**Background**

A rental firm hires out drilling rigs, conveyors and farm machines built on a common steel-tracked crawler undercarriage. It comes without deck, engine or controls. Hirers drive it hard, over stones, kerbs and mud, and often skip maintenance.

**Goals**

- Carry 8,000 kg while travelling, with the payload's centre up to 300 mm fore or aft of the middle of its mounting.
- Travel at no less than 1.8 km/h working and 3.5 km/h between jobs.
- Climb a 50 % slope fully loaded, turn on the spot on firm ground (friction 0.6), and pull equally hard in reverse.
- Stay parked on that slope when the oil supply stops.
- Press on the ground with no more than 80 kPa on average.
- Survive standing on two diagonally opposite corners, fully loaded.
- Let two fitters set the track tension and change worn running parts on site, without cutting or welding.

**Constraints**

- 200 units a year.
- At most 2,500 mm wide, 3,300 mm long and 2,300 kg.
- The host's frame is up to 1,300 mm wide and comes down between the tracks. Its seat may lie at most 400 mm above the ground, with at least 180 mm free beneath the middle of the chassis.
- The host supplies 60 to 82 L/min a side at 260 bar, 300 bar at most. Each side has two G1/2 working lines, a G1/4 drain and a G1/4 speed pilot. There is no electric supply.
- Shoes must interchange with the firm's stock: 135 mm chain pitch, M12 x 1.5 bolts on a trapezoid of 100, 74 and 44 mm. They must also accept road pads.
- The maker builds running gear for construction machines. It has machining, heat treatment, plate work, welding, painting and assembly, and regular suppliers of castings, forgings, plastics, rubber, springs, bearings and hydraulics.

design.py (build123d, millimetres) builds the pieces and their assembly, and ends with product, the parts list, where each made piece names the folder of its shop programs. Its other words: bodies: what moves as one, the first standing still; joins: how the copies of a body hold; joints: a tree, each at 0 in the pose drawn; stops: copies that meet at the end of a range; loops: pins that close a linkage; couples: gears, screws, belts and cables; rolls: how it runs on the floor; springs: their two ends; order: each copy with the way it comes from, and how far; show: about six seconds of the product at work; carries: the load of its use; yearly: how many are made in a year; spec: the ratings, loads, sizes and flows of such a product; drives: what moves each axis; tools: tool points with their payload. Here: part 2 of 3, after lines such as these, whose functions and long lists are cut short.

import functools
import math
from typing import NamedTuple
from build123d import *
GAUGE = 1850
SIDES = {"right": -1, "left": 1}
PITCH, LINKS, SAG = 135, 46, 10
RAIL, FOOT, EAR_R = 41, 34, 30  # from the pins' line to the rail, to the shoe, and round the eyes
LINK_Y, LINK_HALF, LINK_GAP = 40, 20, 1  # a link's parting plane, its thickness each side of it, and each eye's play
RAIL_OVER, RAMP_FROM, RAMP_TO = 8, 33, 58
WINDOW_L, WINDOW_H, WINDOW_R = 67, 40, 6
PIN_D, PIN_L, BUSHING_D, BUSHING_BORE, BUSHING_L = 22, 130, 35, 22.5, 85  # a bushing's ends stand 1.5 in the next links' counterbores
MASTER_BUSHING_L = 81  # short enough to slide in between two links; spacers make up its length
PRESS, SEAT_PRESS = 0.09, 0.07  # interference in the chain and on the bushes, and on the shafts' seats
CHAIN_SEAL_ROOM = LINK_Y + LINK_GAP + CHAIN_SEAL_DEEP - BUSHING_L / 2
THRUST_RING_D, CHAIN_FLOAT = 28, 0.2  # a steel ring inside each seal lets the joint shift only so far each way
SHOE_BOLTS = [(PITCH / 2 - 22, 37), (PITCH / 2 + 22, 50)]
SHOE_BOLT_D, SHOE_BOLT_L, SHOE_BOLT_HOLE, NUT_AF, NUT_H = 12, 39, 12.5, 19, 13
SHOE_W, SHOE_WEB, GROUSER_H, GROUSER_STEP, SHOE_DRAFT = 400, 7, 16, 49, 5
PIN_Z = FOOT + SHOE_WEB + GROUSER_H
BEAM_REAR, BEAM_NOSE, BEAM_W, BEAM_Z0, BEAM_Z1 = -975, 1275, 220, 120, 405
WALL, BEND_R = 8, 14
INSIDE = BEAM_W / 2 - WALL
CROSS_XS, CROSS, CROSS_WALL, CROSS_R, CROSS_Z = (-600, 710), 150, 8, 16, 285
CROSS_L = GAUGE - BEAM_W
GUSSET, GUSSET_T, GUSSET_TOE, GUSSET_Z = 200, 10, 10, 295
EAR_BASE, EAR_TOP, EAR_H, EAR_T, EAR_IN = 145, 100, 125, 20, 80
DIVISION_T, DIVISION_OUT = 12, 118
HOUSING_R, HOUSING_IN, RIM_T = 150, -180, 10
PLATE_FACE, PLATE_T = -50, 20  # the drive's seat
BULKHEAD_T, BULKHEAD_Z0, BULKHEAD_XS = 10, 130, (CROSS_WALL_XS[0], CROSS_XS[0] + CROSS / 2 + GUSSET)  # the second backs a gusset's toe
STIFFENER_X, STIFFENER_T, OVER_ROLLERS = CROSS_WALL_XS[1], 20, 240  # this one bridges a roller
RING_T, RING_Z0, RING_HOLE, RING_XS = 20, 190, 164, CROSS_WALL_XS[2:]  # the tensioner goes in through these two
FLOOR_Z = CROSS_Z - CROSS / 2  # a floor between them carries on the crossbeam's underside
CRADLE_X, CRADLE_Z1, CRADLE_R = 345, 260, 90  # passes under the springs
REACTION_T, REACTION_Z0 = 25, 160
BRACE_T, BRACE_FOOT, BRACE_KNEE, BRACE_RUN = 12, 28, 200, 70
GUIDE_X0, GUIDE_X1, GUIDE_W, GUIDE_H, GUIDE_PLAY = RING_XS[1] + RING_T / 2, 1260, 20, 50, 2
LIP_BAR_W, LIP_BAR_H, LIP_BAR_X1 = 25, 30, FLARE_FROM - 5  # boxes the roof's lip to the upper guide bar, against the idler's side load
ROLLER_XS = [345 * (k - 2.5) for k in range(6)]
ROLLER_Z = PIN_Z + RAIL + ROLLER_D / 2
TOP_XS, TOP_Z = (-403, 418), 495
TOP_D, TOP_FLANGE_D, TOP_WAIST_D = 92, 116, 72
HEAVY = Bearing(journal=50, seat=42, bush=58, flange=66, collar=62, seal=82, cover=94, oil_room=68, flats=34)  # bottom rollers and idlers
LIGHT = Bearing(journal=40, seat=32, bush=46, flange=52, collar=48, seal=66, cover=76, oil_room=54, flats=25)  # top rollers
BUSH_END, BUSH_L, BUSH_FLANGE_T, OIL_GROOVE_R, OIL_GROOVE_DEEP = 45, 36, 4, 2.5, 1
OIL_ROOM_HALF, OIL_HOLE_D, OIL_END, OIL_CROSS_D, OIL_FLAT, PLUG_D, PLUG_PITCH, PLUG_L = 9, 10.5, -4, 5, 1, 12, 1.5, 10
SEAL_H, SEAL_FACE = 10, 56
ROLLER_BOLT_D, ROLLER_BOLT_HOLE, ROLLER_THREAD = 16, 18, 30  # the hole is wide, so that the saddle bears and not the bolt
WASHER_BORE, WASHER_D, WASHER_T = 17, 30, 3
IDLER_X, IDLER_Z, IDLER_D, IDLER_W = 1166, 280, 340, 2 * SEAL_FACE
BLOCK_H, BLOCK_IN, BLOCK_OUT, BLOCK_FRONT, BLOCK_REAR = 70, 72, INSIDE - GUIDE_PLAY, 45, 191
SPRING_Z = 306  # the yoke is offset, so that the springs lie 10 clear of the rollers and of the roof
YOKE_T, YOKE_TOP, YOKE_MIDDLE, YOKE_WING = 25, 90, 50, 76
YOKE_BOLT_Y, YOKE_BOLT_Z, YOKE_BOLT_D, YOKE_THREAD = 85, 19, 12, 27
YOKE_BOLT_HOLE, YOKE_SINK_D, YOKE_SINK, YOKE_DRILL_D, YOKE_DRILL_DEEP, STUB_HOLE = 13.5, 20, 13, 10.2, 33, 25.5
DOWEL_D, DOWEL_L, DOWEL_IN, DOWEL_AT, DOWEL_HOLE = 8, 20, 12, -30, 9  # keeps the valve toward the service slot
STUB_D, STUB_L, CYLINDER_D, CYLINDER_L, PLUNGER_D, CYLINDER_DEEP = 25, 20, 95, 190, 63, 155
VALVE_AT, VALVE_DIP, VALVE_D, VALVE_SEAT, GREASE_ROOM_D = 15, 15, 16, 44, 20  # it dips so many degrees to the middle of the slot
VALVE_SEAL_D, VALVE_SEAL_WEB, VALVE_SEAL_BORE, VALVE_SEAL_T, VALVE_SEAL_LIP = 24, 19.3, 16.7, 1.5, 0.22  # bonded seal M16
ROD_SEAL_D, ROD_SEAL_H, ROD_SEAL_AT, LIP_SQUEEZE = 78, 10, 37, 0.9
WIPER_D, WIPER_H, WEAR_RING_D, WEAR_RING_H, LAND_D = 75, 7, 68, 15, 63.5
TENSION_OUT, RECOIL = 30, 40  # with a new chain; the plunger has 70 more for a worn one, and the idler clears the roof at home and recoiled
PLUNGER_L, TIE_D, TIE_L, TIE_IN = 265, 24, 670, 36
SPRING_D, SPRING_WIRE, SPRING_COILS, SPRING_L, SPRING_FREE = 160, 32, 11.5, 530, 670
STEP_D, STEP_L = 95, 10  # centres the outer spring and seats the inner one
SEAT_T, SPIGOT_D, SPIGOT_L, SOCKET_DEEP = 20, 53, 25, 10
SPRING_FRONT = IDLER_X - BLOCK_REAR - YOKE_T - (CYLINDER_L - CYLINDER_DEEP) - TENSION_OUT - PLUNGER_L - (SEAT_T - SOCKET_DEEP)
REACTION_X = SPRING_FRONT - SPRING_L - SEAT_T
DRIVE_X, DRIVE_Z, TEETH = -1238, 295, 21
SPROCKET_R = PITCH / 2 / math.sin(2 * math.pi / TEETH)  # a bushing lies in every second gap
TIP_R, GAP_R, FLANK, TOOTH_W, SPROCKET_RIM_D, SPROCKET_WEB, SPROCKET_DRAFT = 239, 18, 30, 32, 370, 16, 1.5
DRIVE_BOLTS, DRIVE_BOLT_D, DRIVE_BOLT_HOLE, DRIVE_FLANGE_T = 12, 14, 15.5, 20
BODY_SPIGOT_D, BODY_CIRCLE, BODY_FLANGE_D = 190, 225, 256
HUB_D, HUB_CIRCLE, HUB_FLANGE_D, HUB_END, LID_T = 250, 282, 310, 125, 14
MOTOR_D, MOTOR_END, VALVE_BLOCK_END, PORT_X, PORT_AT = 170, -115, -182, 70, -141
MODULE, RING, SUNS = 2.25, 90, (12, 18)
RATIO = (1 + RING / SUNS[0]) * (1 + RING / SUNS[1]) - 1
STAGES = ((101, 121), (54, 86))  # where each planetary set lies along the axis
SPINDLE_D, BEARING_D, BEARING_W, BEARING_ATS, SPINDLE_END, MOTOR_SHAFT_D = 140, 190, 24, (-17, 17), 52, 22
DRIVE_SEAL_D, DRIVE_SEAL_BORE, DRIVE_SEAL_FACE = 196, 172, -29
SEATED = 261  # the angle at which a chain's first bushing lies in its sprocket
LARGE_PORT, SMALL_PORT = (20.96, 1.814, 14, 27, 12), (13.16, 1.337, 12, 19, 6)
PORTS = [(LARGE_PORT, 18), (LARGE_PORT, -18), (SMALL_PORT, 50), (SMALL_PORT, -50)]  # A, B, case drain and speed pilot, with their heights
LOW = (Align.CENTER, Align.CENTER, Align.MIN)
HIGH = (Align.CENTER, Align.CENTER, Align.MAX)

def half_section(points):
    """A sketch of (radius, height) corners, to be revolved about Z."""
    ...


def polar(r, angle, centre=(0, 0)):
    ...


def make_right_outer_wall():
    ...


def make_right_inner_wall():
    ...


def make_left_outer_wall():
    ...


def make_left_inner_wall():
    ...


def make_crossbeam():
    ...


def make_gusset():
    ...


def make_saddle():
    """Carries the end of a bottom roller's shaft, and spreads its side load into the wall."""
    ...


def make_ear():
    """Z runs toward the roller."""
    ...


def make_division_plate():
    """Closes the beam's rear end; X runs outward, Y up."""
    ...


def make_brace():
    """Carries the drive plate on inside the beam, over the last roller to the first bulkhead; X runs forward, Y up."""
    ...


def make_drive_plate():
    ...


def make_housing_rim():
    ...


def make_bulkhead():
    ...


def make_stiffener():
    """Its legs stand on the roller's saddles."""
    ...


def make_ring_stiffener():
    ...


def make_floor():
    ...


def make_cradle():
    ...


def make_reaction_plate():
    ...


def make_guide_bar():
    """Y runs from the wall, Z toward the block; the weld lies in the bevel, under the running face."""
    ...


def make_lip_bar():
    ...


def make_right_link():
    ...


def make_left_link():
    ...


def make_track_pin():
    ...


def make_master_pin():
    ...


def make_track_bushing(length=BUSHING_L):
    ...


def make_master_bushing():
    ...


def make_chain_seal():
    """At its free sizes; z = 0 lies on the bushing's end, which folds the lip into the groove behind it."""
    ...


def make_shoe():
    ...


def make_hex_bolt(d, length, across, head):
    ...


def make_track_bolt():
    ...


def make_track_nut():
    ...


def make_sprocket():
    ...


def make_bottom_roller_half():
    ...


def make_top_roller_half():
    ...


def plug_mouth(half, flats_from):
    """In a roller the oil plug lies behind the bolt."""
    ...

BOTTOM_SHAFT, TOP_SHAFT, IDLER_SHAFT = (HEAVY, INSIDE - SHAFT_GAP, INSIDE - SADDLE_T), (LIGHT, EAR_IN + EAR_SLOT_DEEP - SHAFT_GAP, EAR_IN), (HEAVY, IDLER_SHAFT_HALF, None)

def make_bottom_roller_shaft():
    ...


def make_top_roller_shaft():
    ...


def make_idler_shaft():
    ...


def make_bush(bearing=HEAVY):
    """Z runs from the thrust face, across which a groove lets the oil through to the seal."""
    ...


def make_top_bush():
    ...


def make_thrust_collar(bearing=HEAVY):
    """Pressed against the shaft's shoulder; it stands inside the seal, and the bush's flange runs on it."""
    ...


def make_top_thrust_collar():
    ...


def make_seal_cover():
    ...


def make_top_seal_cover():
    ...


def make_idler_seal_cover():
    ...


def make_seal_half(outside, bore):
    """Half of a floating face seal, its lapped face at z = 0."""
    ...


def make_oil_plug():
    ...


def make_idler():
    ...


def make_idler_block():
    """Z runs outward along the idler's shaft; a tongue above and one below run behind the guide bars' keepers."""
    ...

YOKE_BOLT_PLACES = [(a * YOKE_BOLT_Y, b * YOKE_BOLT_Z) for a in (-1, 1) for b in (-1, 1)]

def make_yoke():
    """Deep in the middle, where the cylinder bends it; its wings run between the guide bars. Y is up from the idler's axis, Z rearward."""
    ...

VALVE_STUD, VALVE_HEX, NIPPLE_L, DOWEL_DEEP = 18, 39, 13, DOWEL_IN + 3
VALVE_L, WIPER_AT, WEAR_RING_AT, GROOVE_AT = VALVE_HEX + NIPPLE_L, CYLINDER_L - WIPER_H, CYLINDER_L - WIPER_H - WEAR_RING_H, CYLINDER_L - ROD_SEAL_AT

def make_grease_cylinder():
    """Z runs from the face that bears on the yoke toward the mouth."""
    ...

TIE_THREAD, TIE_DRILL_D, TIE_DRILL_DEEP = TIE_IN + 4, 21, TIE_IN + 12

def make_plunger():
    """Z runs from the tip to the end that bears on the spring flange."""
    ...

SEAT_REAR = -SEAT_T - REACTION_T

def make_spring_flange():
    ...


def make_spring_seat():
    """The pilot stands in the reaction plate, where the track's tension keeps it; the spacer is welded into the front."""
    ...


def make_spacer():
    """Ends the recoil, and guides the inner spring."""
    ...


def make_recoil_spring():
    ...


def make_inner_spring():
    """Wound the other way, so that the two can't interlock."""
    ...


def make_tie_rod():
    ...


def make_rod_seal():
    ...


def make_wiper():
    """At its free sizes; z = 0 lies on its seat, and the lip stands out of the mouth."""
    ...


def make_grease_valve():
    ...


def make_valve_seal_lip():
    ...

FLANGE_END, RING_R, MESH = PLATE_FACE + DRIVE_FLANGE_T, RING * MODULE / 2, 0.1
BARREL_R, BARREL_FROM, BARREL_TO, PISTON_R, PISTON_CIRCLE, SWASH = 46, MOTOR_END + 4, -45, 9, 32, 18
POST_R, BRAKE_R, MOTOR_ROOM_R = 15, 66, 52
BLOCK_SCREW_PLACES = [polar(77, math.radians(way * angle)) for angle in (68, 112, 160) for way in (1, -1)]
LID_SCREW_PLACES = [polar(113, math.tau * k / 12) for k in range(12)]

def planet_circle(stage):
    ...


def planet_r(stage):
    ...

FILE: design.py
def make_drive_body():
    """Motor housing, flange and spindle, with the swash plate, the bearings' ring nut and the posts of the second planets."""
    spindle, seal, bore, nut = SPINDLE_D / 2, DRIVE_SEAL_D / 2, MOTOR_SHAFT_D / 2 + MESH, BEARING_ATS[1] + BEARING_W
    with BuildPart() as body:
        revolve(half_section([(BRAKE_R, MOTOR_END), (MOTOR_D / 2, MOTOR_END), (MOTOR_D / 2, -82), (BODY_SPIGOT_D / 2 - 0.04, -76), (BODY_SPIGOT_D / 2 - 0.04, PLATE_FACE), (BODY_FLANGE_D / 2, PLATE_FACE),
                              (BODY_FLANGE_D / 2, FLANGE_END), (seal, FLANGE_END), (seal, DRIVE_SEAL_FACE - SEAL_H), (spindle + 9, DRIVE_SEAL_FACE - SEAL_H), (spindle + 9, BEARING_ATS[0]), (spindle, BEARING_ATS[0]),
                              (spindle, nut), (spindle + 9, nut), (spindle + 9, SPINDLE_END), (bore, SPINDLE_END), (bore, 24), (MOTOR_ROOM_R, 24), (MOTOR_ROOM_R, -62), (BRAKE_R, -62)]), Axis.Z)
        with BuildPart(mode=Mode.ADD):
            with Locations((0, 0, 24)):
                Cylinder(MOTOR_ROOM_R, 60, align=HIGH)
            split(bisect_by=Plane.XY.rotated((0, SWASH, 0)).shift_origin((0, 0, 0)))
            Hole(20)
        with Locations((0, 0, SPINDLE_END)), PolarLocations(planet_circle(1), 3):
            Cylinder(POST_R, STAGES[1][1] + 1 - SPINDLE_END, align=LOW)
        with Locations((0, 0, PLATE_FACE)), PolarLocations(BODY_CIRCLE / 2, DRIVE_BOLTS, 15):
            Cylinder(DRIVE_BOLT_D / 2, DRIVE_FLANGE_T, align=LOW, mode=Mode.SUBTRACT)
        with Locations((0, 0, MOTOR_END)), Locations(BLOCK_SCREW_PLACES):
            Cylinder(4, 18, align=LOW, mode=Mode.SUBTRACT)
    return body.part


PORT_DEEP, UNION_OUT = 18, 23


def make_valve_block():
    """Rear cover with the valve plate, the counterbalance spool, two relief valves and four ports."""
    deep = MOTOR_END - VALVE_BLOCK_END
    with BuildPart() as block:
        with Locations((0, 0, MOTOR_END)):
            Cylinder(MOTOR_D / 2, 8, align=HIGH)
            Cylinder(BARREL_R, BARREL_FROM - MOTOR_END - MESH, align=LOW)
        with BuildSketch(Plane.XY.offset(MOTOR_END)):
            Rectangle(2 * PORT_X, 124)
            chamfer(vertices().group_by(Axis.X)[0], 24)
        extrude(amount=20 - deep)
        with BuildSketch(Plane.XY.offset(MOTOR_END)):
            RectangleRounded(84, 124, 8)
        extrude(amount=-deep)
        with Locations(Location((0, 0, VALVE_BLOCK_END + 20), (90, 0, 0))):  # spool caps
            Cylinder(17, 160)
        with Locations([Location((-42, y, VALVE_BLOCK_END + 11), (0, -90, 0)) for y in (-24, 24)]):  # relief valves
            Cylinder(10, 28, align=LOW)
        with Locations((12, 0, VALVE_BLOCK_END)):  # rating plate
            Box(26, 50, 1, align=HIGH)
        with Locations((0, 0, MOTOR_END)), Locations(BLOCK_SCREW_PLACES):
            Cylinder(4.5, 8, align=HIGH, mode=Mode.SUBTRACT)
        with Locations((0, 0, MOTOR_END - 8)), Locations(BLOCK_SCREW_PLACES):
            Cylinder(7, deep - 28, align=HIGH, mode=Mode.SUBTRACT)
        for (d, *_), height in PORTS:
            with Locations(Location((PORT_X, height, PORT_AT), (0, 90, 0))):
                Cylinder(d / 2, PORT_DEEP, align=HIGH, mode=Mode.SUBTRACT)
        with Locations((0, 0, BARREL_FROM)):
            Cylinder(MOTOR_SHAFT_D / 2 + MESH, 24, align=HIGH, mode=Mode.SUBTRACT)
    return block.part


def make_brake():
    """Disc pack, piston and springs round the barrel."""
    with BuildPart() as brake:
        discs = [p for k in range(4) for p in ((BARREL_R + MESH, -62 - 5 * k), (BARREL_R + MESH, -65 - 5 * k), (BRAKE_R - 4, -65 - 5 * k), (BRAKE_R - 4, -67 - 5 * k))]
        revolve(half_section([(BRAKE_R, -62), *discs, (BARREL_R + 2, -82), (BARREL_R + 2, -104), (BRAKE_R, -104)]), Axis.Z)
        with Locations((0, 0, MOTOR_END)), PolarLocations(57, 8):
            Cylinder(6, 11, align=LOW)
    return brake.part


def make_motor_rotor():
    """Shaft, barrel with nine pistons, and the first sun."""
    with BuildPart() as rotor:
        r, sun = MOTOR_SHAFT_D / 2, SUNS[0] * MODULE / 2 - MESH
        revolve(half_section([(0, BARREL_FROM - 22), (r, BARREL_FROM - 22), (r, BARREL_FROM), (BARREL_R, BARREL_FROM), (BARREL_R, BARREL_TO), (r, BARREL_TO),
                              (r, STAGES[0][0]), (sun, STAGES[0][0]), (sun, HUB_END - 0.2), (0, HUB_END - 0.2)]), Axis.Z)
        with Locations((0, 0, BARREL_TO)), PolarLocations(PISTON_CIRCLE, 9):
            Cylinder(PISTON_R, 31, align=LOW)
    return rotor.part


def make_planet_carrier():
    """The first carrier, with the second sun."""
    bore, sun, back = MOTOR_SHAFT_D / 2 + MESH, SUNS[1] * MODULE / 2 - MESH, STAGES[0][0] - 0.2
    with BuildPart() as carrier:
        revolve(half_section([(bore, SPINDLE_END + 0.2), (sun, SPINDLE_END + 0.2), (sun, back - 11), (78, back - 11), (78, back), (bore, back)]), Axis.Z)
        with Locations((0, 0, back)), PolarLocations(planet_circle(0), 3):
            Cylinder(POST_R, HUB_END - 0.2 - back, align=LOW)
    return carrier.part


def make_planet(stage):
    with BuildPart() as planet:
        Cylinder(planet_r(stage) - MESH, STAGES[stage][1] - STAGES[stage][0], align=LOW)
        Hole(POST_R + 0.04)
    return planet.part


def make_drive_hub():
    """The turning drum, whose bore is the ring gear."""
    seal, bearing, flange, drum = DRIVE_SEAL_D / 2, BEARING_D / 2, -SPROCKET_WEB / 2, HUB_D / 2 - 0.04
    back, first, second = flange - DRIVE_FLANGE_T, BEARING_ATS[0] + BEARING_W, BEARING_ATS[1]
    with BuildPart() as hub:
        revolve(half_section([(seal, back), (HUB_FLANGE_D / 2, back), (HUB_FLANGE_D / 2, flange), (drum, flange), (drum, 14), (drum - 1, 18), (drum - 1, HUB_END), (RING_R, HUB_END), (RING_R, SPINDLE_END - 4),
                              (bearing, SPINDLE_END - 4), (bearing, second), (bearing - 8, second), (bearing - 8, first), (bearing, first), (bearing, DRIVE_SEAL_FACE + SEAL_H), (seal, DRIVE_SEAL_FACE + SEAL_H)]), Axis.Z)
        with Locations((0, 0, back)), PolarLocations(HUB_CIRCLE / 2, DRIVE_BOLTS):
            Cylinder(DRIVE_BOLT_D / 2, DRIVE_FLANGE_T, align=LOW, mode=Mode.SUBTRACT)
        with Locations((0, 0, HUB_END)), Locations(LID_SCREW_PLACES):
            Cylinder(4, 20, align=HIGH, mode=Mode.SUBTRACT)
    return hub.part


def make_drive_lid():
    """With the plugs for filling, level and draining."""
    with BuildPart() as lid:
        Cylinder(HUB_D / 2 - 1, LID_T, align=LOW)
        chamfer(lid.edges().sort_by(Axis.Z)[-1], 2)
        with Locations((0, 0, LID_T)), Locations(LID_SCREW_PLACES):
            CounterBoreHole(4.5, 7, 8)
        with BuildSketch(Plane.XY.offset(LID_T)):
            with Locations((0, 76), (0, 0), (0, -76)):
                Circle(13)
                Circle(12, mode=Mode.SUBTRACT)
                RegularPolygon(4, 6, major_radius=False)
        extrude(amount=-4, mode=Mode.SUBTRACT)
    return lid.part


def make_bearing_ring(outer):
    """Angular-contact bearing 140 x 190 x 24; the balls go with the inner ring."""
    r0, r1, mid = SPINDLE_D / 2, BEARING_D / 2, (SPINDLE_D + BEARING_D) / 4
    with BuildPart() as ring:
        with BuildSketch(Plane.XZ):
            with Locations((r1 - 4 if outer else r0 + 4.5, BEARING_W / 2)):
                Rectangle(8 if outer else 9, BEARING_W)
            with Locations((mid, BEARING_W / 2)):
                Circle(7.05 if outer else 7, mode=Mode.SUBTRACT if outer else Mode.ADD)
        revolve(axis=Axis.Z)
    return ring.part


# ---------------------------------------------------------------- standard parts

def make_cap_screw(d, length):
    with BuildPart() as screw:
        Cylinder({8: 13, 10: 16, 12: 18, 14: 21}[d] / 2, d, align=LOW)
        chamfer(screw.edges().sort_by(Axis.Z)[-1], d / 10)
        Cylinder(d / 2, length, align=HIGH)
        with BuildSketch(Plane.XY.offset(d)):
            RegularPolygon((d - 2) / 2, 6, major_radius=False)
        extrude(amount=-0.55 * d, mode=Mode.SUBTRACT)
    return screw.part


def make_washer(bore, outside, thick):
    with BuildPart() as washer:
        Cylinder(outside / 2, thick, align=LOW)
        Hole(bore / 2)
    return washer.part


def make_tie_nut(high):
    with BuildPart() as nut:
        with BuildSketch():
            RegularPolygon(18, 6, major_radius=False)
        extrude(amount=high)
        Hole(TIE_D / 2)
    return nut.part


def make_dowel():
    with BuildPart() as dowel:
        Cylinder(DOWEL_D / 2, DOWEL_L, align=LOW)
        chamfer(dowel.edges().filter_by(GeomType.CIRCLE), DOWEL_D / 10)
    return dowel.part


def make_union(port):
    """A straight union, on which the host's hose ends."""
    d, _, stud, across, bore = port
    with BuildPart() as union:
        with BuildSketch():
            RegularPolygon(across / 2, 6, major_radius=False)
        extrude(amount=9)
        revolve(half_section([(0, -stud), (d / 2, -stud), (d / 2, UNION_OUT - 1), (d / 2 - 1, UNION_OUT), (0, UNION_OUT)]), Axis.Z)
        Hole(bore / 2)
    return union.part


# ---------------------------------------------------------------- the chain's run

IDLER_PIN_R = math.hypot(IDLER_D / 2 + RAIL + 0.03, PITCH / 2)
GROUND_RUN = ROLLER_XS[-1] + PITCH


def pins_along(seat, idler_x, sag, crests):
    """Pins a pitch apart, from the sprocket along the ground, round the idler and back over the top rollers."""
    def touch(centre, r, point, way):
        return math.atan2(point[1] - centre[1], point[0] - centre[0]) + way * math.acos(r / math.dist(centre, point))

    def arc(centre, r, start, end):
        return [polar(r, start + (end - start) * k / 240, centre) for k in range(241)]

    def span(a, b):
        drop = 4 * sag * ((a[0] - b[0]) / (TOP_XS[1] - TOP_XS[0])) ** 2
        return [(a[0] + (b[0] - a[0]) * t, a[1] + (b[1] - a[1]) * t - drop * t * (1 - t)) for t in (k / 30 for k in range(1, 31))]

    drive, idler, ground = (DRIVE_X, DRIVE_Z), (idler_x, IDLER_Z), [(-GROUND_RUN, PIN_Z), (GROUND_RUN, PIN_Z)]
    rear, front = zip(TOP_XS, crests)
    path = arc(drive, SPROCKET_R, seat, touch(drive, SPROCKET_R, ground[0], -1) % math.tau) + ground
    path += arc(idler, IDLER_PIN_R, touch(idler, IDLER_PIN_R, ground[1], 1), touch(idler, IDLER_PIN_R, (front[0], front[1] - 4 * sag), -1))
    home = arc(drive, SPROCKET_R, touch(drive, SPROCKET_R, (rear[0], rear[1] - 4 * sag), 1), seat + 0.5)
    path += span(path[-1], front) + span(front, rear) + span(rear, home[0]) + home[1:]
    pins = [path[0]]
    for a, b in zip(path, path[1:]):
        while len(pins) <= LINKS and math.dist(b, pins[-1]) >= PITCH:
            way, off = math.atan2(b[1] - a[1], b[0] - a[0]), (pins[-1][0] - a[0], pins[-1][1] - a[1])
            along, aside = off[0] * math.cos(way) + off[1] * math.sin(way), off[1] * math.cos(way) - off[0] * math.sin(way)
            pins.append(polar(along + math.sqrt(PITCH ** 2 - aside ** 2), way, a))
    return pins


@functools.cache
def chain(seat_angle, idler_x=None):
    """The closed chain and its idler's place. Grease sets the idler for the usual sag; once it is set, a slack chain sags more and a tight one draws on the spring."""
    seat, crests = math.radians(seat_angle), [TOP_Z + TOP_D / 2 + RAIL] * 2
    for _ in range(5):
        low, high = -5, 5
        for _ in range(18):
            slack = (low + high) / 2
            x, sag = (IDLER_X + slack, SAG) if idler_x is None else (idler_x + min(slack, 0), SAG + 10 * max(slack, 0))
            pins = pins_along(seat, x, sag, crests)
            low, high = (slack, high) if math.atan2(pins[-1][1] - DRIVE_Z, pins[-1][0] - DRIVE_X) % math.tau > seat else (low, slack)
        for k, top_x in enumerate(TOP_XS):  # the rails lie on the top rollers
            near = [(a, b) for a, b in zip(pins, pins[1:]) if a[1] > TOP_Z and b[0] - 2 * RAIL_OVER < top_x < a[0] + 2 * RAIL_OVER]
            crests[k] += TOP_D / 2 + RAIL + 0.04 - min(((b[0] - a[0]) * (TOP_Z - a[1]) - (b[1] - a[1]) * (top_x - a[0])) / PITCH for a, b in near)
    return pins, x


def headings(pins):
    """Each link's angle about Y."""
    return [-math.degrees(math.atan2(b[1] - a[1], b[0] - a[0])) for a, b in zip(pins, pins[1:])]


# ---------------------------------------------------------------- places

def across(side, x, z, out=0, way=1, turn=0):
    """On a track unit, with Z outward (inward for way -1), so far from its middle, and turned about Y."""
    return Pos(x, side * (GAUGE / 2 + out), z) * Rot(0, turn, 0) * Rot(-90 * side * way, 0, 0)


def along(side, x, z=SPRING_Z, way=1):
    """On a track unit, with Z forward (rearward for way -1) and X outward."""
    return Location(Plane((x, side * GAUGE / 2, z), x_dir=(0, side, 0), z_dir=(way, 0, 0)))


def upright(side, x, thick):
    """For a plate that stands across a beam with its rear face at x: X outward, Y up."""
    return along(side, x + thick * (side < 0), 0, side)


def facing(side, way, x, out, z):
    """For a plate that stands along a beam with its back so far from the middle, toward way: Y up, Z toward the middle."""
    return Location(Plane((x, side * GAUGE / 2 + way * out, z), x_dir=(way, 0, 0), z_dir=(0, -way, 0)))


FLIP = Rot(180, 0, 0)
ENDS = (Location(), FLIP)
UNITS = list(SIDES.values())
PINS, IDLER_AT = chain(SEATED)
PITCHES = [Pos(x, side * GAUGE / 2, z) * Rot(0, turn, 0) for side in UNITS for (x, z), turn in zip(PINS, headings(PINS))]
MASTER = 18  # the link that closes the chain, between two master pins
LOOP = 22
BOTTOMS = [across(side, x, ROLLER_Z) for side in UNITS for x in ROLLER_XS]
TOPS = [across(side, x, TOP_Z) for side in UNITS for x in TOP_XS]
IDLERS = [across(side, IDLER_AT, IDLER_Z) for side in UNITS]
DRIVES = [across(side, DRIVE_X, DRIVE_Z) for side in UNITS]
HUBS = [across(side, DRIVE_X, DRIVE_Z, turn=-SEATED) for side in UNITS]
YOKES = [Location(Plane((IDLER_AT - BLOCK_REAR, side * GAUGE / 2, IDLER_Z), x_dir=(0, -1, 0), z_dir=(-1, 0, 0))) for side in UNITS]
CYLINDERS = [along(side, IDLER_AT - BLOCK_REAR - YOKE_T, way=-1) * Rot(0, 0, side * VALVE_DIP) for side in UNITS]
FLANGES = [along(side, SPRING_FRONT, way=-1) for side in UNITS]
SEATS = [along(side, SPRING_FRONT - SPRING_L) for side in UNITS]
VALVE_PORTS = [place * Pos(VALVE_SEAT, 0, VALVE_AT) * Rot(0, 90, 0) for place in CYLINDERS]
SHOE_BOLT_PLACES = [(x, way * y) for x, y in SHOE_BOLTS for way in (-1, 1)]
BODY_BOLT_PLACES = [polar(BODY_CIRCLE / 2, math.tau * (k + 0.5) / DRIVE_BOLTS) for k in range(DRIVE_BOLTS)]
HUB_BOLT_PLACES = [polar(HUB_CIRCLE / 2, math.tau * k / DRIVE_BOLTS) for k in range(DRIVE_BOLTS)]
PLANET_PLACES = [[(*polar(planet_circle(stage), math.tau * k / 3), STAGES[stage][0]) for k in range(3)] for stage in (0, 1)]
TIE_WASHER_T, TIE_NUT_H, PLUG_SUNK = 4, 21.5, 4
SPACER_RING_T = (BUSHING_L - MASTER_BUSHING_L) / 2
MASTER_PINS, MASTER_BUSHINGS = (MASTER - 1, MASTER), (MASTER, MASTER + 1)  # by the link that each is pressed into

if __name__ == "__main__":
    gusset, ear, division_plate, drive_plate, housing_rim = make_gusset(), make_ear(), make_division_plate(), make_drive_plate(), make_housing_rim()
    crossbeam, brace, stiffener, reaction_plate, guide_bar = make_crossbeam(), make_brace(), make_stiffener(), make_reaction_plate(), make_guide_bar()
    bulkhead, ring_stiffener, floor, cradle, saddle, lip_bar = make_bulkhead(), make_ring_stiffener(), make_floor(), make_cradle(), make_saddle(), make_lip_bar()
    right_link, left_link, track_pin, master_pin, track_bushing, master_bushing = make_right_link(), make_left_link(), make_track_pin(), make_master_pin(), make_track_bushing(), make_master_bushing()
    chain_seal, shoe, track_bolt, track_nut, sprocket = make_chain_seal(), make_shoe(), make_track_bolt(), make_track_nut(), make_sprocket()
    thrust_ring, master_spacer = make_washer(BUSHING_BORE, THRUST_RING_D, CHAIN_SEAL_ROOM - CHAIN_FLOAT), make_washer(BUSHING_BORE, BUSHING_D, SPACER_RING_T)
    bottom_half, top_half, bottom_shaft, top_shaft = make_bottom_roller_half(), make_top_roller_half(), make_bottom_roller_shaft(), make_top_roller_shaft()
    bush, top_bush, thrust_collar, top_thrust_collar, oil_plug = make_bush(), make_top_bush(), make_thrust_collar(), make_top_thrust_collar(), make_oil_plug()
    seal_cover, top_seal_cover, idler_seal_cover = make_seal_cover(), make_top_seal_cover(), make_idler_seal_cover()
    seal_half, top_seal_half = (make_seal_half(bearing.seal + PRESS, bearing.collar + 2) for bearing in (HEAVY, LIGHT))
    roller_bolt, top_bolt, washer = make_hex_bolt(ROLLER_BOLT_D, 35, 24, 10), make_hex_bolt(ROLLER_BOLT_D, 40, 24, 10), make_washer(WASHER_BORE, WASHER_D, WASHER_T)
    idler, idler_shaft, idler_block, yoke, yoke_screw = make_idler(), make_idler_shaft(), make_idler_block(), make_yoke(), make_cap_screw(YOKE_BOLT_D, 35)
    grease_cylinder, grease_valve, rod_seal, plunger = make_grease_cylinder(), make_grease_valve(), make_rod_seal(), make_plunger()
    wiper, wear_ring = make_wiper(), make_washer(PLUNGER_D, WEAR_RING_D, WEAR_RING_H)
    valve_seal_ring, valve_seal_lip, dowel = make_washer(VALVE_SEAL_WEB, VALVE_SEAL_D, VALVE_SEAL_T), make_valve_seal_lip(), make_dowel()
    spring_flange, spring_seat, spacer, recoil_spring, inner_spring = make_spring_flange(), make_spring_seat(), make_spacer(), make_recoil_spring(), make_inner_spring()
    tie_rod, tie_washer, tie_nut, lock_nut = make_tie_rod(), make_washer(25, 44, TIE_WASHER_T), make_tie_nut(TIE_NUT_H), make_tie_nut(12)
    drive_body, valve_block, brake, motor_rotor, planet_carrier = make_drive_body(), make_valve_block(), make_brake(), make_motor_rotor(), make_planet_carrier()
    first_planet, second_planet, drive_hub, drive_lid = make_planet(0), make_planet(1), make_drive_hub(), make_drive_lid()
    inner_ring, outer_ring, drive_seal = make_bearing_ring(False), make_bearing_ring(True), make_seal_half(DRIVE_SEAL_D, DRIVE_SEAL_BORE)
    body_screw, hub_screw, cover_screw = make_cap_screw(DRIVE_BOLT_D, 40), make_cap_screw(DRIVE_BOLT_D, 35), make_cap_screw(8, 20)
    large_union, small_union = make_union(LARGE_PORT), make_union(SMALL_PORT)
    assembly = Compound(children=[
        Pos(0, -GAUGE / 2, 0) * make_right_outer_wall(),  # Right outer wall-1
        Pos(0, -GAUGE / 2, 0) * make_right_inner_wall(),  # Right inner wall-1
        Pos(0, GAUGE / 2, 0) * make_left_outer_wall(),  # Left outer wall-1
        Pos(0, GAUGE / 2, 0) * make_left_inner_wall(),  # Left inner wall-1
        *[Pos(x, 0, CROSS_Z) * crossbeam for x in CROSS_XS],  # Crossbeam
        *[Location(Plane((x + way * CROSS / 2, side * CROSS_L / 2, GUSSET_Z + GUSSET_T * (way == side)), x_dir=(way, 0, 0), z_dir=(0, 0, -way * side))) * gusset for side in UNITS for x, way in zip(CROSS_XS, (1, -1))],  # Gusset
        *[facing(side, way, x, EAR_IN + EAR_T, BEAM_Z1) * ear for side in UNITS for x in TOP_XS for way in (side, -side)],  # Ear
        *[upright(side, BEAM_REAR - DIVISION_T, DIVISION_T) * division_plate for side in UNITS],  # Division plate
        *[Pos(BEAM_REAR, side * (GAUGE / 2 + PLATE_FACE - PLATE_T / 2) + BRACE_T / 2, 0) * Rot(90, 0, 0) * brace for side in UNITS],  # Brace
        *[place * Pos(0, 0, PLATE_FACE - PLATE_T) * drive_plate for place in DRIVES],  # Drive plate
        *[place * Pos(0, 0, HOUSING_IN) * housing_rim for place in DRIVES],  # Housing rim
        *[upright(side, x - BULKHEAD_T / 2, BULKHEAD_T) * bulkhead for side in UNITS for x in BULKHEAD_XS],  # Bulkhead
        *[upright(side, STIFFENER_X - STIFFENER_T / 2, STIFFENER_T) * stiffener for side in UNITS],  # Stiffener
        *[upright(side, x - RING_T / 2, RING_T) * ring_stiffener for side in UNITS for x in RING_XS],  # Ring stiffener
        *[Pos(CROSS_XS[1], side * GAUGE / 2, FLOOR_Z) * floor for side in UNITS],  # Floor
        *[upright(side, CRADLE_X - BULKHEAD_T / 2, BULKHEAD_T) * cradle for side in UNITS],  # Cradle
        *[facing(side, way, x, INSIDE, ROLLER_Z) * saddle for side in UNITS for way in (side, -side) for x in ROLLER_XS],  # Saddle
        *[upright(side, REACTION_X - REACTION_T, REACTION_T) * reaction_plate for side in UNITS],  # Reaction plate
        *[Location(Plane(((GUIDE_X0 + GUIDE_X1) / 2, side * GAUGE / 2 + way * INSIDE, IDLER_Z + up * BLOCK_H / 2 + GUIDE_PLAY * (up > 0)), x_dir=(way * up, 0, 0), z_dir=(0, 0, -up))) * guide_bar for side in UNITS for way in (side, -side) for up in (-1, 1)],  # Guide bar
        *[Pos((GUIDE_X0 + LIP_BAR_X1) / 2, side * GAUGE / 2 + way * (INSIDE - BEND_R - LIP_BAR_W / 2), BEAM_Z1 - WALL - LIP_BAR_H / 2) * lip_bar for side in UNITS for way in (side, -side)],  # Lip bar
        *[place * Pos(PORT_X, height, PORT_AT) * Rot(0, 90, 0) * large_union for place in DRIVES for _, height in PORTS[:2]],  # Large union
        *[place * Pos(PORT_X, height, PORT_AT) * Rot(0, 90, 0) * small_union for place in DRIVES for _, height in PORTS[2:]],  # Small union
        *[place * end * bottom_half for place in BOTTOMS for end in ENDS],  # Bottom roller half
        *[place * end * top_half for place in TOPS for end in ENDS],  # Top roller half
        *[place * bottom_shaft for place in BOTTOMS],  # Bottom roller shaft
        *[place * top_shaft for place in TOPS],  # Top roller shaft
        *[place * end * Pos(0, 0, BUSH_END) * FLIP * bush for place in BOTTOMS + IDLERS for end in ENDS],  # Bush
        *[place * end * Pos(0, 0, BUSH_END) * FLIP * top_bush for place in TOPS for end in ENDS],  # Top bush
        *[place * end * thrust_collar for place in BOTTOMS + IDLERS for end in ENDS],  # Thrust collar
        *[place * end * top_thrust_collar for place in TOPS for end in ENDS],  # Top thrust collar
        *[place * end * Pos(0, 0, SEAL_FACE) * FLIP * seal_half for place in BOTTOMS + IDLERS for end in ENDS],  # Turning seal ring
        *[place * end * Pos(0, 0, SEAL_FACE) * seal_half for place in BOTTOMS + IDLERS for end in ENDS],  # Standing seal ring
        *[place * end * Pos(0, 0, SEAL_FACE) * FLIP * top_seal_half for place in TOPS for end in ENDS],  # Top turning seal ring
        *[place * end * Pos(0, 0, SEAL_FACE) * top_seal_half for place in TOPS for end in ENDS],  # Top standing seal ring
        *[place * end * seal_cover for place in BOTTOMS for end in ENDS],  # Seal cover
        *[place * end * top_seal_cover for place in TOPS for end in ENDS],  # Top seal cover
        *[place * end * idler_seal_cover for place in IDLERS for end in ENDS],  # Idler seal cover
        *[place * Pos(0, 0, plug_mouth(half, flats_from) - (PLUG_SUNK if flats_from else 0)) * oil_plug for places, (_, half, flats_from) in ((BOTTOMS, BOTTOM_SHAFT), (IDLERS, IDLER_SHAFT), (TOPS, TOP_SHAFT)) for place in places],  # Oil plug
        *[place * end * Pos(0, 0, out) * washer for places, out in ((BOTTOMS, BEAM_W / 2), (TOPS, EAR_IN + EAR_T)) for place in places for end in ENDS],  # Washer
        *[place * end * Pos(0, 0, BEAM_W / 2 + WASHER_T) * roller_bolt for place in BOTTOMS for end in ENDS],  # Roller bolt
        *[place * end * Pos(0, 0, EAR_IN + EAR_T + WASHER_T) * top_bolt for place in TOPS for end in ENDS],  # Top roller bolt
        *[place * idler for place in IDLERS],  # Idler
        *[place * Rot(0, 0, 90) * idler_shaft for place in IDLERS],  # Idler shaft
        *[place * end * idler_block for place in IDLERS for end in ENDS],  # Idler block
        *[place * yoke for place in YOKES],  # Yoke
        *[place * Pos(x, y, YOKE_T - YOKE_SINK) * yoke_screw for place in YOKES for x, y in YOKE_BOLT_PLACES],  # Yoke screw
        *[place * grease_cylinder for place in CYLINDERS],  # Grease cylinder
        *[place * Pos(DOWEL_AT, 0, DOWEL_IN - DOWEL_L) * dowel for place in CYLINDERS],  # Dowel
        *[place * valve_seal_ring for place in VALVE_PORTS],  # Valve seal ring
        *[place * valve_seal_lip for place in VALVE_PORTS],  # Valve seal lip

        *[place * Pos(0, 0, VALVE_SEAL_T) * grease_valve for place in VALVE_PORTS],  # Grease valve
        *[place * Pos(0, 0, GROOVE_AT + ROD_SEAL_H + 1) * FLIP * rod_seal for place in CYLINDERS],  # Rod seal
        *[place * Pos(0, 0, WEAR_RING_AT) * wear_ring for place in CYLINDERS],  # Wear ring
        *[place * Pos(0, 0, WIPER_AT) * wiper for place in CYLINDERS],  # Wiper
        *[place * Pos(0, 0, SOCKET_DEEP - SEAT_T - PLUNGER_L) * plunger for place in FLANGES],  # Plunger
        *[place * spring_flange for place in FLANGES],  # Spring flange
        *[place * Pos(0, 0, SOCKET_DEEP - SEAT_T - TIE_IN) * FLIP * tie_rod for place in FLANGES],  # Tie rod
        *[place * recoil_spring for place in SEATS],  # Recoil spring
        *[place * Pos(0, 0, STEP_L) * inner_spring for place in SEATS],  # Inner spring
        *[place * spring_seat for place in SEATS],  # Spring seat
        *[place * Pos(0, 0, STEP_L - SOCKET_DEEP) * spacer for place in SEATS],  # Spacer
        *[place * Pos(0, 0, SEAT_REAR) * FLIP * tie_washer for place in SEATS],  # Tie washer
        *[place * Pos(0, 0, SEAT_REAR - TIE_WASHER_T) * FLIP * tie_nut for place in SEATS],  # Tie nut
        *[place * Pos(0, 0, SEAT_REAR - TIE_WASHER_T - TIE_NUT_H) * FLIP * lock_nut for place in SEATS],  # Lock nut
        *[place * drive_body for place in DRIVES],  # Drive body
        *[place * valve_block for place in DRIVES],  # Valve block
        *[place * brake for place in DRIVES],  # Brake
        *[place * motor_rotor for place in DRIVES],  # Motor rotor
        *[place * planet_carrier for place in DRIVES],  # Planet carrier
        *[place * Pos(*at) * first_planet for place in DRIVES for at in PLANET_PLACES[0]],  # First planet
        *[place * Pos(*at) * second_planet for place in DRIVES for at in PLANET_PLACES[1]],  # Second planet
        *[place * Pos(0, 0, at) * inner_ring for place in DRIVES for at in BEARING_ATS],  # Bearing inner ring
        *[place * Pos(0, 0, at) * outer_ring for place in DRIVES for at in BEARING_ATS],  # Bearing outer ring
        *[place * Pos(0, 0, DRIVE_SEAL_FACE) * drive_seal for place in DRIVES],  # Hub seal ring
        *[place * Pos(0, 0, DRIVE_SEAL_FACE) * FLIP * drive_seal for place in DRIVES],  # Spindle seal ring
        *[place * Pos(x, y, MOTOR_END - 8) * FLIP * cover_screw for place in DRIVES for x, y in BLOCK_SCREW_PLACES],  # Valve block screw
        *[place * Pos(x, y, HUB_END + LID_T - 8) * cover_screw for place in HUBS for x, y in LID_SCREW_PLACES],  # Lid screw
        *[place * drive_hub for place in HUBS],  # Drive hub
        *[place * Pos(0, 0, HUB_END) * drive_lid for place in HUBS],  # Drive lid
        *[place * Pos(x, y, PLATE_FACE - PLATE_T) * FLIP * body_screw for place in DRIVES for x, y in BODY_BOLT_PLACES],  # Drive screw
        *[place * sprocket for place in HUBS],  # Sprocket
        *[place * Pos(x, y, SPROCKET_WEB / 2) * hub_screw for place in HUBS for x, y in HUB_BOLT_PLACES],  # Sprocket screw
        *[place * Pos(0, -LINK_Y, 0) * Rot(90, 0, 0) * right_link for place in PITCHES],  # Right link
        *[place * Pos(0, LINK_Y, 0) * Rot(90, 0, 0) * left_link for place in PITCHES],  # Left link
        *[place * Rot(90, 0, 0) * track_bushing for k, place in enumerate(PITCHES) if k % LINKS not in MASTER_BUSHINGS],  # Track bushing
        *[place * Rot(90, 0, 0) * master_bushing for k, place in enumerate(PITCHES) if k % LINKS in MASTER_BUSHINGS],  # Master bushing
        *[place * Pos(PITCH, 0, 0) * Rot(90, 0, 0) * track_pin for k, place in enumerate(PITCHES) if k % LINKS not in MASTER_PINS],  # Track pin
        *[place * Pos(PITCH, 0, 0) * Rot(90, 0, 0) * master_pin for k, place in enumerate(PITCHES) if k % LINKS in MASTER_PINS],  # Master pin
        *[place * Pos(PITCH, way * MASTER_BUSHING_L / 2, 0) * Rot(-90 * way, 0, 0) * master_spacer for k, place in enumerate(PITCHES) if k % LINKS in MASTER_PINS for way in (-1, 1)],  # Master spacer
        *[place * Pos(PITCH, way * BUSHING_L / 2, 0) * Rot(-90 * way, 0, 0) * chain_seal for place in PITCHES for way in (-1, 1)],  # Chain seal
        *[place * Pos(PITCH, way * (BUSHING_L / 2 + CHAIN_FLOAT), 0) * Rot(-90 * way, 0, 0) * thrust_ring for place in PITCHES for way in (-1, 1)],  # Thrust ring
        *[place * shoe for place in PITCHES],  # Shoe
        *[place * Pos(x, y, -FOOT - SHOE_WEB) * FLIP * track_bolt for place in PITCHES for x, y in SHOE_BOLT_PLACES],  # Track bolt
        *[place * Pos(x, y, -WINDOW_H / 2) * track_nut for place in PITCHES for x, y in SHOE_BOLT_PLACES],  # Track nut
    ])


# ---------------------------------------------------------------- the product

def copies(piece, each=1, group=0):
    """The names of one group's copies, where each group has so many."""
    return [f"{piece}-{group * each + k + 1}" for k in range(each)]


def one(piece, index=0):
    return f"{piece}-{index + 1}"


def made(piece, material, finish):
    return {piece: {"folder": piece.lower().replace(" ", "_"), "material": material, "finish": finish}}


def thread(male, d, pitch, start, end):
    return {"male": male, "d": d, "pitch": pitch, "from": list(start), "to": list(end)}


def put(names, way=None, travel=None):
    step = {"put": [names] if isinstance(names, str) else names}
    return step | {"from": list(way), "travel": travel} if way else step


S355, C45, ALLOY, CASE_STEEL = "structural steel S355", "steel C45", "alloy steel 42CrMo4", "case-hardening steel 16MnCr5"
GREY, BLACK, SHOE_GREY, YELLOW = "#6b6a6e paint", "#26282c paint", "#3a3a3c paint", "#dca014 paint"
DRIVE = "hydraulic travel drive, 48 cm3 two-speed piston motor with brake and planetary gearbox 50:1, 300 bar"
BONDED_SEAL = "bonded seal M16, 16.7 x 24 x 1.5, nitrile, 400 bar"

pieces = {}
for piece in ("Right outer wall", "Right inner wall", "Left outer wall", "Left inner wall", "Crossbeam", "Gusset", "Ear", "Division plate", "Brace",
              "Drive plate", "Housing rim", "Bulkhead", "Stiffener", "Ring stiffener", "Floor", "Cradle", "Saddle", "Reaction plate", "Guide bar", "Lip bar"):
    pieces |= made(piece, S355, GREY)
for piece, material, finish in (
        ("Right link", ALLOY, YELLOW), ("Left link", ALLOY, YELLOW), ("Shoe", ALLOY, SHOE_GREY),
        ("Track pin", ALLOY, YELLOW), ("Master pin", ALLOY, YELLOW), ("Track bushing", CASE_STEEL, YELLOW), ("Master bushing", CASE_STEEL, YELLOW),
        ("Sprocket", ALLOY, BLACK), ("Idler", ALLOY, BLACK),
        ("Bottom roller half", C45, BLACK), ("Top roller half", C45, BLACK), ("Seal cover", C45, BLACK), ("Top seal cover", C45, BLACK), ("Idler seal cover", C45, BLACK),
        ("Bush", "phosphor bronze", "bronze"), ("Top bush", "phosphor bronze", "bronze"),
        ("Bottom roller shaft", ALLOY, BLACK), ("Top roller shaft", ALLOY, BLACK), ("Idler shaft", ALLOY, BLACK),  # these and the collars from quenched and tempered stock
        ("Thrust collar", ALLOY, "steel"), ("Top thrust collar", ALLOY, "steel"),
        ("Idler block", C45, GREY), ("Yoke", S355, GREY),
        ("Grease cylinder", C45, BLACK), ("Plunger", C45, "chrome"), ("Spring flange", S355, BLACK), ("Spring seat", S355, BLACK), ("Spacer", S355, BLACK),
        ("Recoil spring", "spring steel", BLACK), ("Inner spring", "spring steel", BLACK)):  # silicon-manganese steel 60Si2Mn, which hardens through
    pieces |= made(piece, material, finish)
# Screws and tie rod are class 10.9, and go in with thread locker
for piece, standard in (("Roller bolt", "ISO4017 M16x35"), ("Top roller bolt", "ISO4017 M16x40"), ("Yoke screw", "ISO4762 M12x35"), ("Drive screw", "ISO4762 M14x40"), ("Sprocket screw", "ISO4762 M14x35"),
                        ("Tie rod", f"ROD M24x{TIE_L}"), ("Tie washer", "ISO7089 M24"), ("Tie nut", "ISO4032 M24"), ("Lock nut", "ISO4035 M24")):
    pieces[piece] = {"bought": standard, "finish": "blackened steel"}
for names, bearing, grams in ((("Turning seal ring", "Standing seal ring"), HEAVY, 100), (("Top turning seal ring", "Top standing seal ring"), LIGHT, 70)):
    for piece in names:
        pieces[piece] = {"bought": f"floating face seal {bearing.collar + 2} x {bearing.seal} x {2 * SEAL_H}", "material": "chilled iron with NBR rubber ring", "finish": "steel", "grams": grams}
for piece, grams in (("Drive body", 20000), ("Valve block", 7500), ("Brake", 1900), ("Motor rotor", 4400), ("Planet carrier", 2200), ("First planet", 800), ("Second planet", 1100),
                     ("Bearing inner ring", 1000), ("Bearing outer ring", 780), ("Hub seal ring", 350), ("Spindle seal ring", 350), ("Valve block screw", 13), ("Lid screw", 13), ("Drive hub", 24500), ("Drive lid", 4200)):
    pieces[piece] = {"bought": DRIVE, "material": "steel", "finish": BLACK if piece in ("Drive body", "Valve block", "Drive hub", "Drive lid", "Valve block screw", "Lid screw") else "steel", "grams": grams}
pieces["Drive body"]["threads"] = [thread(False, DRIVE_BOLT_D, 2, (x, y, PLATE_FACE), (x, y, FLANGE_END)) for x, y in BODY_BOLT_PLACES]
pieces["Drive hub"]["threads"] = [thread(False, DRIVE_BOLT_D, 2, (x, y, -SPROCKET_WEB / 2), (x, y, -SPROCKET_WEB / 2 - DRIVE_FLANGE_T)) for x, y in HUB_BOLT_PLACES]
pieces["Drive body"]["threads"] += [thread(False, 8, 1.25, (x, y, MOTOR_END), (x, y, MOTOR_END + 16)) for x, y in BLOCK_SCREW_PLACES]
pieces["Drive hub"]["threads"] += [thread(False, 8, 1.25, (x, y, HUB_END), (x, y, HUB_END - 18)) for x, y in LID_SCREW_PLACES]
pieces["Valve block screw"]["threads"] = pieces["Lid screw"]["threads"] = [thread(True, 8, 1.25, (0, 0, 0), (0, 0, -20))]
pieces["Plunger"]["threads"] = [thread(False, TIE_D, 3, (0, 0, PLUNGER_L), (0, 0, PLUNGER_L - TIE_THREAD))]
pieces["Valve block"]["threads"] = [thread(False, d, pitch, (PORT_X, height, PORT_AT), (PORT_X - PORT_DEEP, height, PORT_AT)) for (d, pitch, *_), height in PORTS]
pieces |= {
    "Washer": {"bought": "ISO7089 M16", "finish": "zinc steel"},
    "Dowel": {"bought": f"ISO2338 {DOWEL_D}x{DOWEL_L}", "finish": "steel"},
    "Valve seal ring": {"bought": BONDED_SEAL, "material": "zinc steel", "finish": "zinc steel", "grams": 1.9},
    "Valve seal lip": {"bought": BONDED_SEAL, "material": "rubber", "finish": "black", "grams": 0.14},
    "Track bolt": {"bought": "track bolt M12 x 1.5 x 39, class 12.9", "material": "steel", "finish": "blackened steel", "grams": 55, "threads": [thread(True, SHOE_BOLT_D, 1.5, (0, 0, -14), (0, 0, -SHOE_BOLT_L))]},
    "Track nut": {"bought": "square track nut M12 x 1.5", "material": "steel", "finish": "blackened steel", "grams": 25, "threads": [thread(False, SHOE_BOLT_D, 1.5, (0, 0, 0), (0, 0, NUT_H))]},
    "Chain seal": {"bought": "track link seal 29 x 36, grooved, polyurethane", "material": "polyurethane rubber", "finish": "black rubber", "grams": 1.7},
    "Thrust ring": {"bought": "track link thrust ring 22.5 x 28 x 4.3, hardened steel", "material": "steel", "finish": "steel", "grams": 7.4},
    "Master spacer": {"bought": "master link spacer 22.5 x 35 x 2, hardened steel", "material": "steel", "finish": "steel", "grams": 8.9},
    "Oil plug": {"bought": "taper screw plug DIN906 M12x1.5, steel, hexagon socket 6", "material": "mild steel S235", "finish": "blackened steel", "grams": 7, "threads": [thread(True, PLUG_D, PLUG_PITCH, (0, 0, 0), (0, 0, -PLUG_L))]},
    "Rod seal": {"bought": "hydraulic rod seal 63 x 78 x 10, polyurethane u-cup, 400 bar", "material": "polyurethane rubber, 93 Shore A", "finish": "blue", "grams": 19},
    "Wiper": {"bought": "rod wiper 63 x 75 x 7, polyurethane in a steel case", "material": "polyurethane rubber, 93 Shore A", "finish": "blue", "grams": 16},
    "Wear ring": {"bought": "rod guide ring 63 x 68 x 15, phenolic fabric", "material": "phenolic laminate", "finish": "brown plastic", "grams": 10},
    "Grease valve": {"bought": "track adjuster valve M16 x 1.5 with grease nipple", "material": "steel", "finish": "zinc steel", "grams": 125, "threads": [thread(True, VALVE_D, 1.5, (0, 0, 0), (0, 0, -VALVE_STUD))]},
    "Large union": {"bought": "hydraulic hose union G1/2 with captive seal, 400 bar", "material": "steel", "finish": "blackened steel", "grams": 80, "threads": [thread(True, *LARGE_PORT[:2], (0, 0, 0), (0, 0, -LARGE_PORT[2]))]},
    "Small union": {"bought": "hydraulic hose union G1/4 with captive seal, 400 bar", "material": "steel", "finish": "blackened steel", "grams": 40, "threads": [thread(True, *SMALL_PORT[:2], (0, 0, 0), (0, 0, -SMALL_PORT[2]))]},
}

X, Y, Z, BACK, DOWN = (1, 0, 0), (0, 1, 0), (0, 0, 1), (-1, 0, 0), (0, 0, -1)
bodies, joins, joints, stops, loops, couples, springs, drives, order = {"frame": []}, [], [], [], [], [], [], [], []


def hinge(name, on, members, at, **more):
    """A body that turns about Y, on a joint of the same name."""
    bodies[name] = members
    joints.append({"name": name, "type": "hinge", "on": on, "moves": name, "at": list(at), "axis": list(Y), **more})


def weld_frame(u, name, side):
    """MAG welds; the beam is built aside, then the crossbeams join the two. The roof's seam is bevelled, welded through and ground flush"""
    outer, inner, inward = f"{name.title()} outer wall-1", f"{name.title()} inner wall-1", (0, -side, 0)
    division, plate, rim, brace, stiffener, floor, cradle, reaction = (one(piece, u) for piece in ("Division plate", "Drive plate", "Housing rim", "Brace", "Stiffener", "Floor", "Cradle", "Reaction plate"))
    bulkheads, rings, ears = copies("Bulkhead", 2, u), copies("Ring stiffener", 2, u), copies("Ear", 4, u)
    plates, halves = bulkheads + rings + [stiffener, cradle, reaction], []
    seams = [(outer, inner), (plate, division), (rim, plate), (rim, division), (brace, division), (brace, inner), (brace, bulkheads[0]), *[(floor, ring) for ring in rings], *zip(ears, (outer, inner) * 2)]
    for w, (wall, way) in enumerate(((outer, inward), (inner, (0, side, 0)))):
        saddles, bars, lip = copies("Saddle", len(ROLLER_XS), 2 * u + w), copies("Guide bar", 2, 2 * u + w), one("Lip bar", 2 * u + w)
        seams += [(p, wall) for p in plates + saddles + bars + [lip, floor, division]] + [(bar, rings[1]) for bar in bars + [lip]] + [(stiffener, saddles[1]), (bars[0], saddles[-1]), (lip, bars[1])]
        halves.append([put(wall), put(saddles, way, 30), put(bars, way, 40), put(lip, way, 90)])
    for gusset, cross in zip(copies("Gusset", 2, u), copies("Crossbeam", 2)):
        seams += [(cross, inner), (gusset, inner), (gusset, cross)]
    joins.extend([a, b, "weld"] for a, b in seams)
    order.append({"group": f"{name} inner half", "steps": halves[1] + [put(brace, (0, side, 0), 80)]})
    order.append({"group": f"{name} beam", "steps": halves[0] + [put(plates, inward, 120), put(floor, inward, 220), put(f"@{name} inner half", inward, 120),
                                                                 put(division, BACK, 20), put(plate, BACK, 20), put(rim, inward, 20), put(ears, Z, 20)]})


HEAVY_PIECES, LIGHT_PIECES = ("Bush", "Thrust collar", "Turning seal ring", "Standing seal ring"), ("Top bush", "Top thrust collar", "Top turning seal ring", "Top standing seal ring")


def bearings(kinds, n, side, wheel, shaft, covers, plug):
    """The steps that close a wheel on its shaft: bushes, shaft, then collars, seals and covers from both ends; what turns with it, and what stands with the shaft."""
    bushes, collars, turning, standing = (copies(piece, 2, n) for piece in kinds)
    ways = [(0, side, 0), (0, -side, 0)]
    steps = [put(bush, way, 70) for bush, way in zip(bushes, ways)] + [put(shaft, ways[0], 190)]
    for e, way in enumerate(ways):
        joins.extend([[bushes[e], wheel[e], "press"], [turning[e], wheel[e], "press"], [standing[e], covers[e], "press"], [collars[e], shaft, "press"], [covers[e], shaft, "press"]])
        steps += [put(collars[e], way, 60), put([turning[e], standing[e]], way, 70), put(covers[e], way, 60)]
    return steps + [put(plug, ways[0], 60)], bushes + turning, collars + standing + covers + [shaft, plug]


def fit_rollers(u, name, side):
    """A shell's halves are welded at the waist, then hardened and ground as one. The shaft goes into its slots as far as their arches, and is bolted there."""
    for kind, xs, z, way, kinds, cover, bolt, plugs, washers in (("Bottom", ROLLER_XS, ROLLER_Z, DOWN, HEAVY_PIECES, "Seal cover", "Roller bolt", 0, 0),
                                                                 ("Top", TOP_XS, TOP_Z, Z, LIGHT_PIECES, "Top seal cover", "Top roller bolt", len(BOTTOMS + IDLERS), len(BOTTOMS))):
        for k, x in enumerate(xs):
            n, roller = u * len(xs) + k, f"{name} {kind.lower()} roller {k + 1}"
            halves = copies(f"{kind} roller half", 2, n)
            steps, turning, _ = bearings(kinds, n, side, halves, one(f"{kind} roller shaft", n), copies(cover, 2, n), one("Oil plug", plugs + n))
            hinge(roller, "frame", halves + turning, (x, side * GAUGE / 2, z))
            joins.append([*halves, "weld"])
            order.extend([{"group": roller, "steps": [put(halves[0]), put(halves[1], (0, -side, 0), 10)] + steps}, put(f"@{roller}", way, 120)])
            for e, end in enumerate((side, -side)):
                order.extend([put(one("Washer", 2 * (washers + n) + e), (0, end, 0), 10), put(one(bolt, 2 * n + e), (0, end, 0), 50)])


def fit_drive(u, name, side):
    at, out, sprocket = (DRIVE_X, side * GAUGE / 2, DRIVE_Z), (0, side, 0), f"{name} drive"
    hub, lid, rotor, carrier = (one(piece, u) for piece in ("Drive hub", "Drive lid", "Motor rotor", "Planet carrier"))
    planets = [copies("First planet", 3, u), copies("Second planet", 3, u)]
    turning = [hub, lid, one("Hub seal ring", u), *copies("Bearing outer ring", 2, u), *copies("Lid screw", len(LID_SCREW_PLACES), u)]
    fixed = [one("Drive body", u), one("Valve block", u), one("Brake", u), one("Spindle seal ring", u), *copies("Bearing inner ring", 2, u), *copies("Valve block screw", len(BLOCK_SCREW_PLACES), u)]
    hinge(sprocket, "frame", turning + [one("Sprocket", u), *copies("Sprocket screw", DRIVE_BOLTS, u)], at)
    hinge(f"{name} motor", "frame", [rotor], at)
    hinge(f"{name} carrier", "frame", [carrier], at)
    couples.append({"follows": f"{name} motor", "drive": sprocket, "ratio": -RATIO, "between": [rotor, lid], "unit": True})
    couples.append({"follows": f"{name} carrier", "drive": sprocket, "ratio": -RING / SUNS[1], "between": [carrier, lid], "unit": True})
    for stage, on, ring_turns in ((0, f"{name} carrier", 1 + RING / SUNS[1]), (1, "frame", 1)):
        for k, planet in enumerate(planets[stage]):
            joint = f"{name} planet {3 * stage + k + 1}"
            hinge(joint, on, [planet], (DRIVES[u] * Pos(*PLANET_PLACES[stage][k])).position)
            couples.append({"follows": joint, "drive": sprocket, "ratio": ring_turns * RING_R / planet_r(stage), "between": [planet, hub], "unit": True})
    # 48 cm3 x 50 at 85%: 8,400 N m at 260 bar and 9,700 at 300; the fast range gives 47 rpm, 4 km/h, at half the torque
    drives.append({"joint": sprocket, "by": [fixed[0], rotor], "rated": 8400, "peak": 9700, "speed": 282, "brake": True})
    order.extend([put(fixed + turning + [rotor, carrier] + planets[0] + planets[1], out, 160), put(copies("Drive screw", DRIVE_BOLTS, u), (0, -side, 0), 220),
                  put(one("Sprocket", u), out, 170), put(copies("Sprocket screw", DRIVE_BOLTS, u), out, 40),
                  {"put": copies("Large union", 2, u) + copies("Small union", 2, u), "path": [[25, 0, 0], [0, -side * 80, 0]]}])


def fit_idler(u, name, side):
    n, y, to_valve = len(BOTTOMS) + u, side * GAUGE / 2, (0, side * math.cos(math.radians(VALVE_DIP)), -math.sin(math.radians(VALVE_DIP)))
    wheel, shaft, yoke, cylinder, valve, seal, wear_ring, wiper, dowel = (one(piece, u) for piece in ("Idler", "Idler shaft", "Yoke", "Grease cylinder", "Grease valve", "Rod seal", "Wear ring", "Wiper", "Dowel"))
    plunger, flange, rod, spring, inner, seat, spacer, washer, nut, lock = (one(piece, u) for piece in (
        "Plunger", "Spring flange", "Tie rod", "Recoil spring", "Inner spring", "Spring seat", "Spacer", "Tie washer", "Tie nut", "Lock nut"))
    blocks, screws, valve_seal = copies("Idler block", 2, u), copies("Yoke screw", 4, u), [one("Valve seal ring", u), one("Valve seal lip", u)]
    steps, turning, standing = bearings(HEAVY_PIECES, n, side, [wheel, wheel], shaft, copies("Idler seal cover", 2, u), one("Oil plug", n))
    recoil, tension, home = f"{name} recoil", f"{name} tension", IDLER_X - IDLER_AT - TENSION_OUT
    bodies[recoil], bodies[tension] = [plunger, flange, rod, washer, nut, lock], [cylinder, valve, seal, wear_ring, wiper, dowel, yoke] + valve_seal + blocks + screws + standing
    joints.append({"name": recoil, "type": "slide", "on": "frame", "moves": recoil, "at": [SPRING_FRONT, y, SPRING_Z], "axis": list(X), "range": [-RECOIL, 0]})
    # Grease pushes the idler out, and the shut valve holds it there. A new chain is taut at 0, and more grease only drives the springs to their stop; a worn one lets it go to 70
    joints.append({"name": tension, "type": "slide", "on": recoil, "moves": tension, "at": [IDLER_X, y, IDLER_Z], "axis": list(X), "range": [home, RECOIL], "after": {recoil: -RECOIL}, "holds_by": "load"})
    hinge(f"{name} idler", tension, [wheel] + turning, (IDLER_AT, y, IDLER_Z))
    stops.extend([{"joint": recoil, "at": 0, "between": [washer, seat]}, {"joint": recoil, "at": -RECOIL, "between": [flange, spacer]}, {"joint": tension, "at": home, "between": [cylinder, plunger]}])
    springs.extend({"copy": copy, "from": ["frame", [SPRING_FRONT - SPRING_L + step, y, SPRING_Z]], "to": [recoil, [SPRING_FRONT - step, y, SPRING_Z]]} for copy, step in ((spring, 0), (inner, STEP_L)))
    joins.extend([[spacer, seat, "weld"], [seal, cylinder, "press"], [wiper, cylinder, "press"], [dowel, cylinder, "press"], *[[block, shaft, "press"] for block in blocks]])
    # A press holds the springs at their fitted length while the nuts go on
    order.extend([{"group": f"{name} idler", "steps": [put(wheel), *steps, put(blocks[0], (0, side, 0), 40), put(blocks[1], (0, -side, 0), 40), put(yoke, BACK, 10), put(screws, BACK, 50)]},
                  {"group": f"{name} seat", "steps": [put(seat), put(spacer, X, 15)]},
                  {"group": f"{name} cylinder", "steps": [put(cylinder), put(seal, BACK, 45), put(wear_ring, BACK, 30), put(wiper, BACK, 15), put(dowel, X, 20), put(valve_seal, to_valve, 10), put(valve, to_valve, 25)]},
                  {"group": f"{name} tensioner", "steps": [put(plunger), put(rod, BACK, 45), put(flange, BACK, TIE_L), put(inner, BACK, TIE_L), put(spring, BACK, TIE_L), put(f"@{name} seat", BACK, TIE_L),
                                                           put(washer, BACK, 60), put(nut, BACK, 55), put(lock, BACK, 35), put(f"@{name} cylinder", X, CYLINDER_DEEP)]},
                  put(f"@{name} tensioner", X, 1300), put(f"@{name} idler", X, 350)])


def pitch_parts(u, k):
    """The copies of one pitch of a chain: right link, left link, bushing, pin, seals, thrust rings, master spacers, shoe, bolts, nuts."""
    n = u * LINKS + k
    bushing, pin = (one(f"Master {kind}", 2 * u + masters.index(k)) if k in masters else one(f"Track {kind}", n - 2 * u - 2 * (k > MASTER)) for kind, masters in (("bushing", MASTER_BUSHINGS), ("pin", MASTER_PINS)))
    spacers = copies("Master spacer", 2, 2 * u + MASTER_PINS.index(k)) if k in MASTER_PINS else []
    return one("Right link", n), one("Left link", n), bushing, pin, copies("Chain seal", 2, n), copies("Thrust ring", 2, n), spacers, one("Shoe", n), copies("Track bolt", 4, n), copies("Track nut", 4, n)


BEND_IN, BEND_OUT = 38, 6  # what a joint of the free chain allows
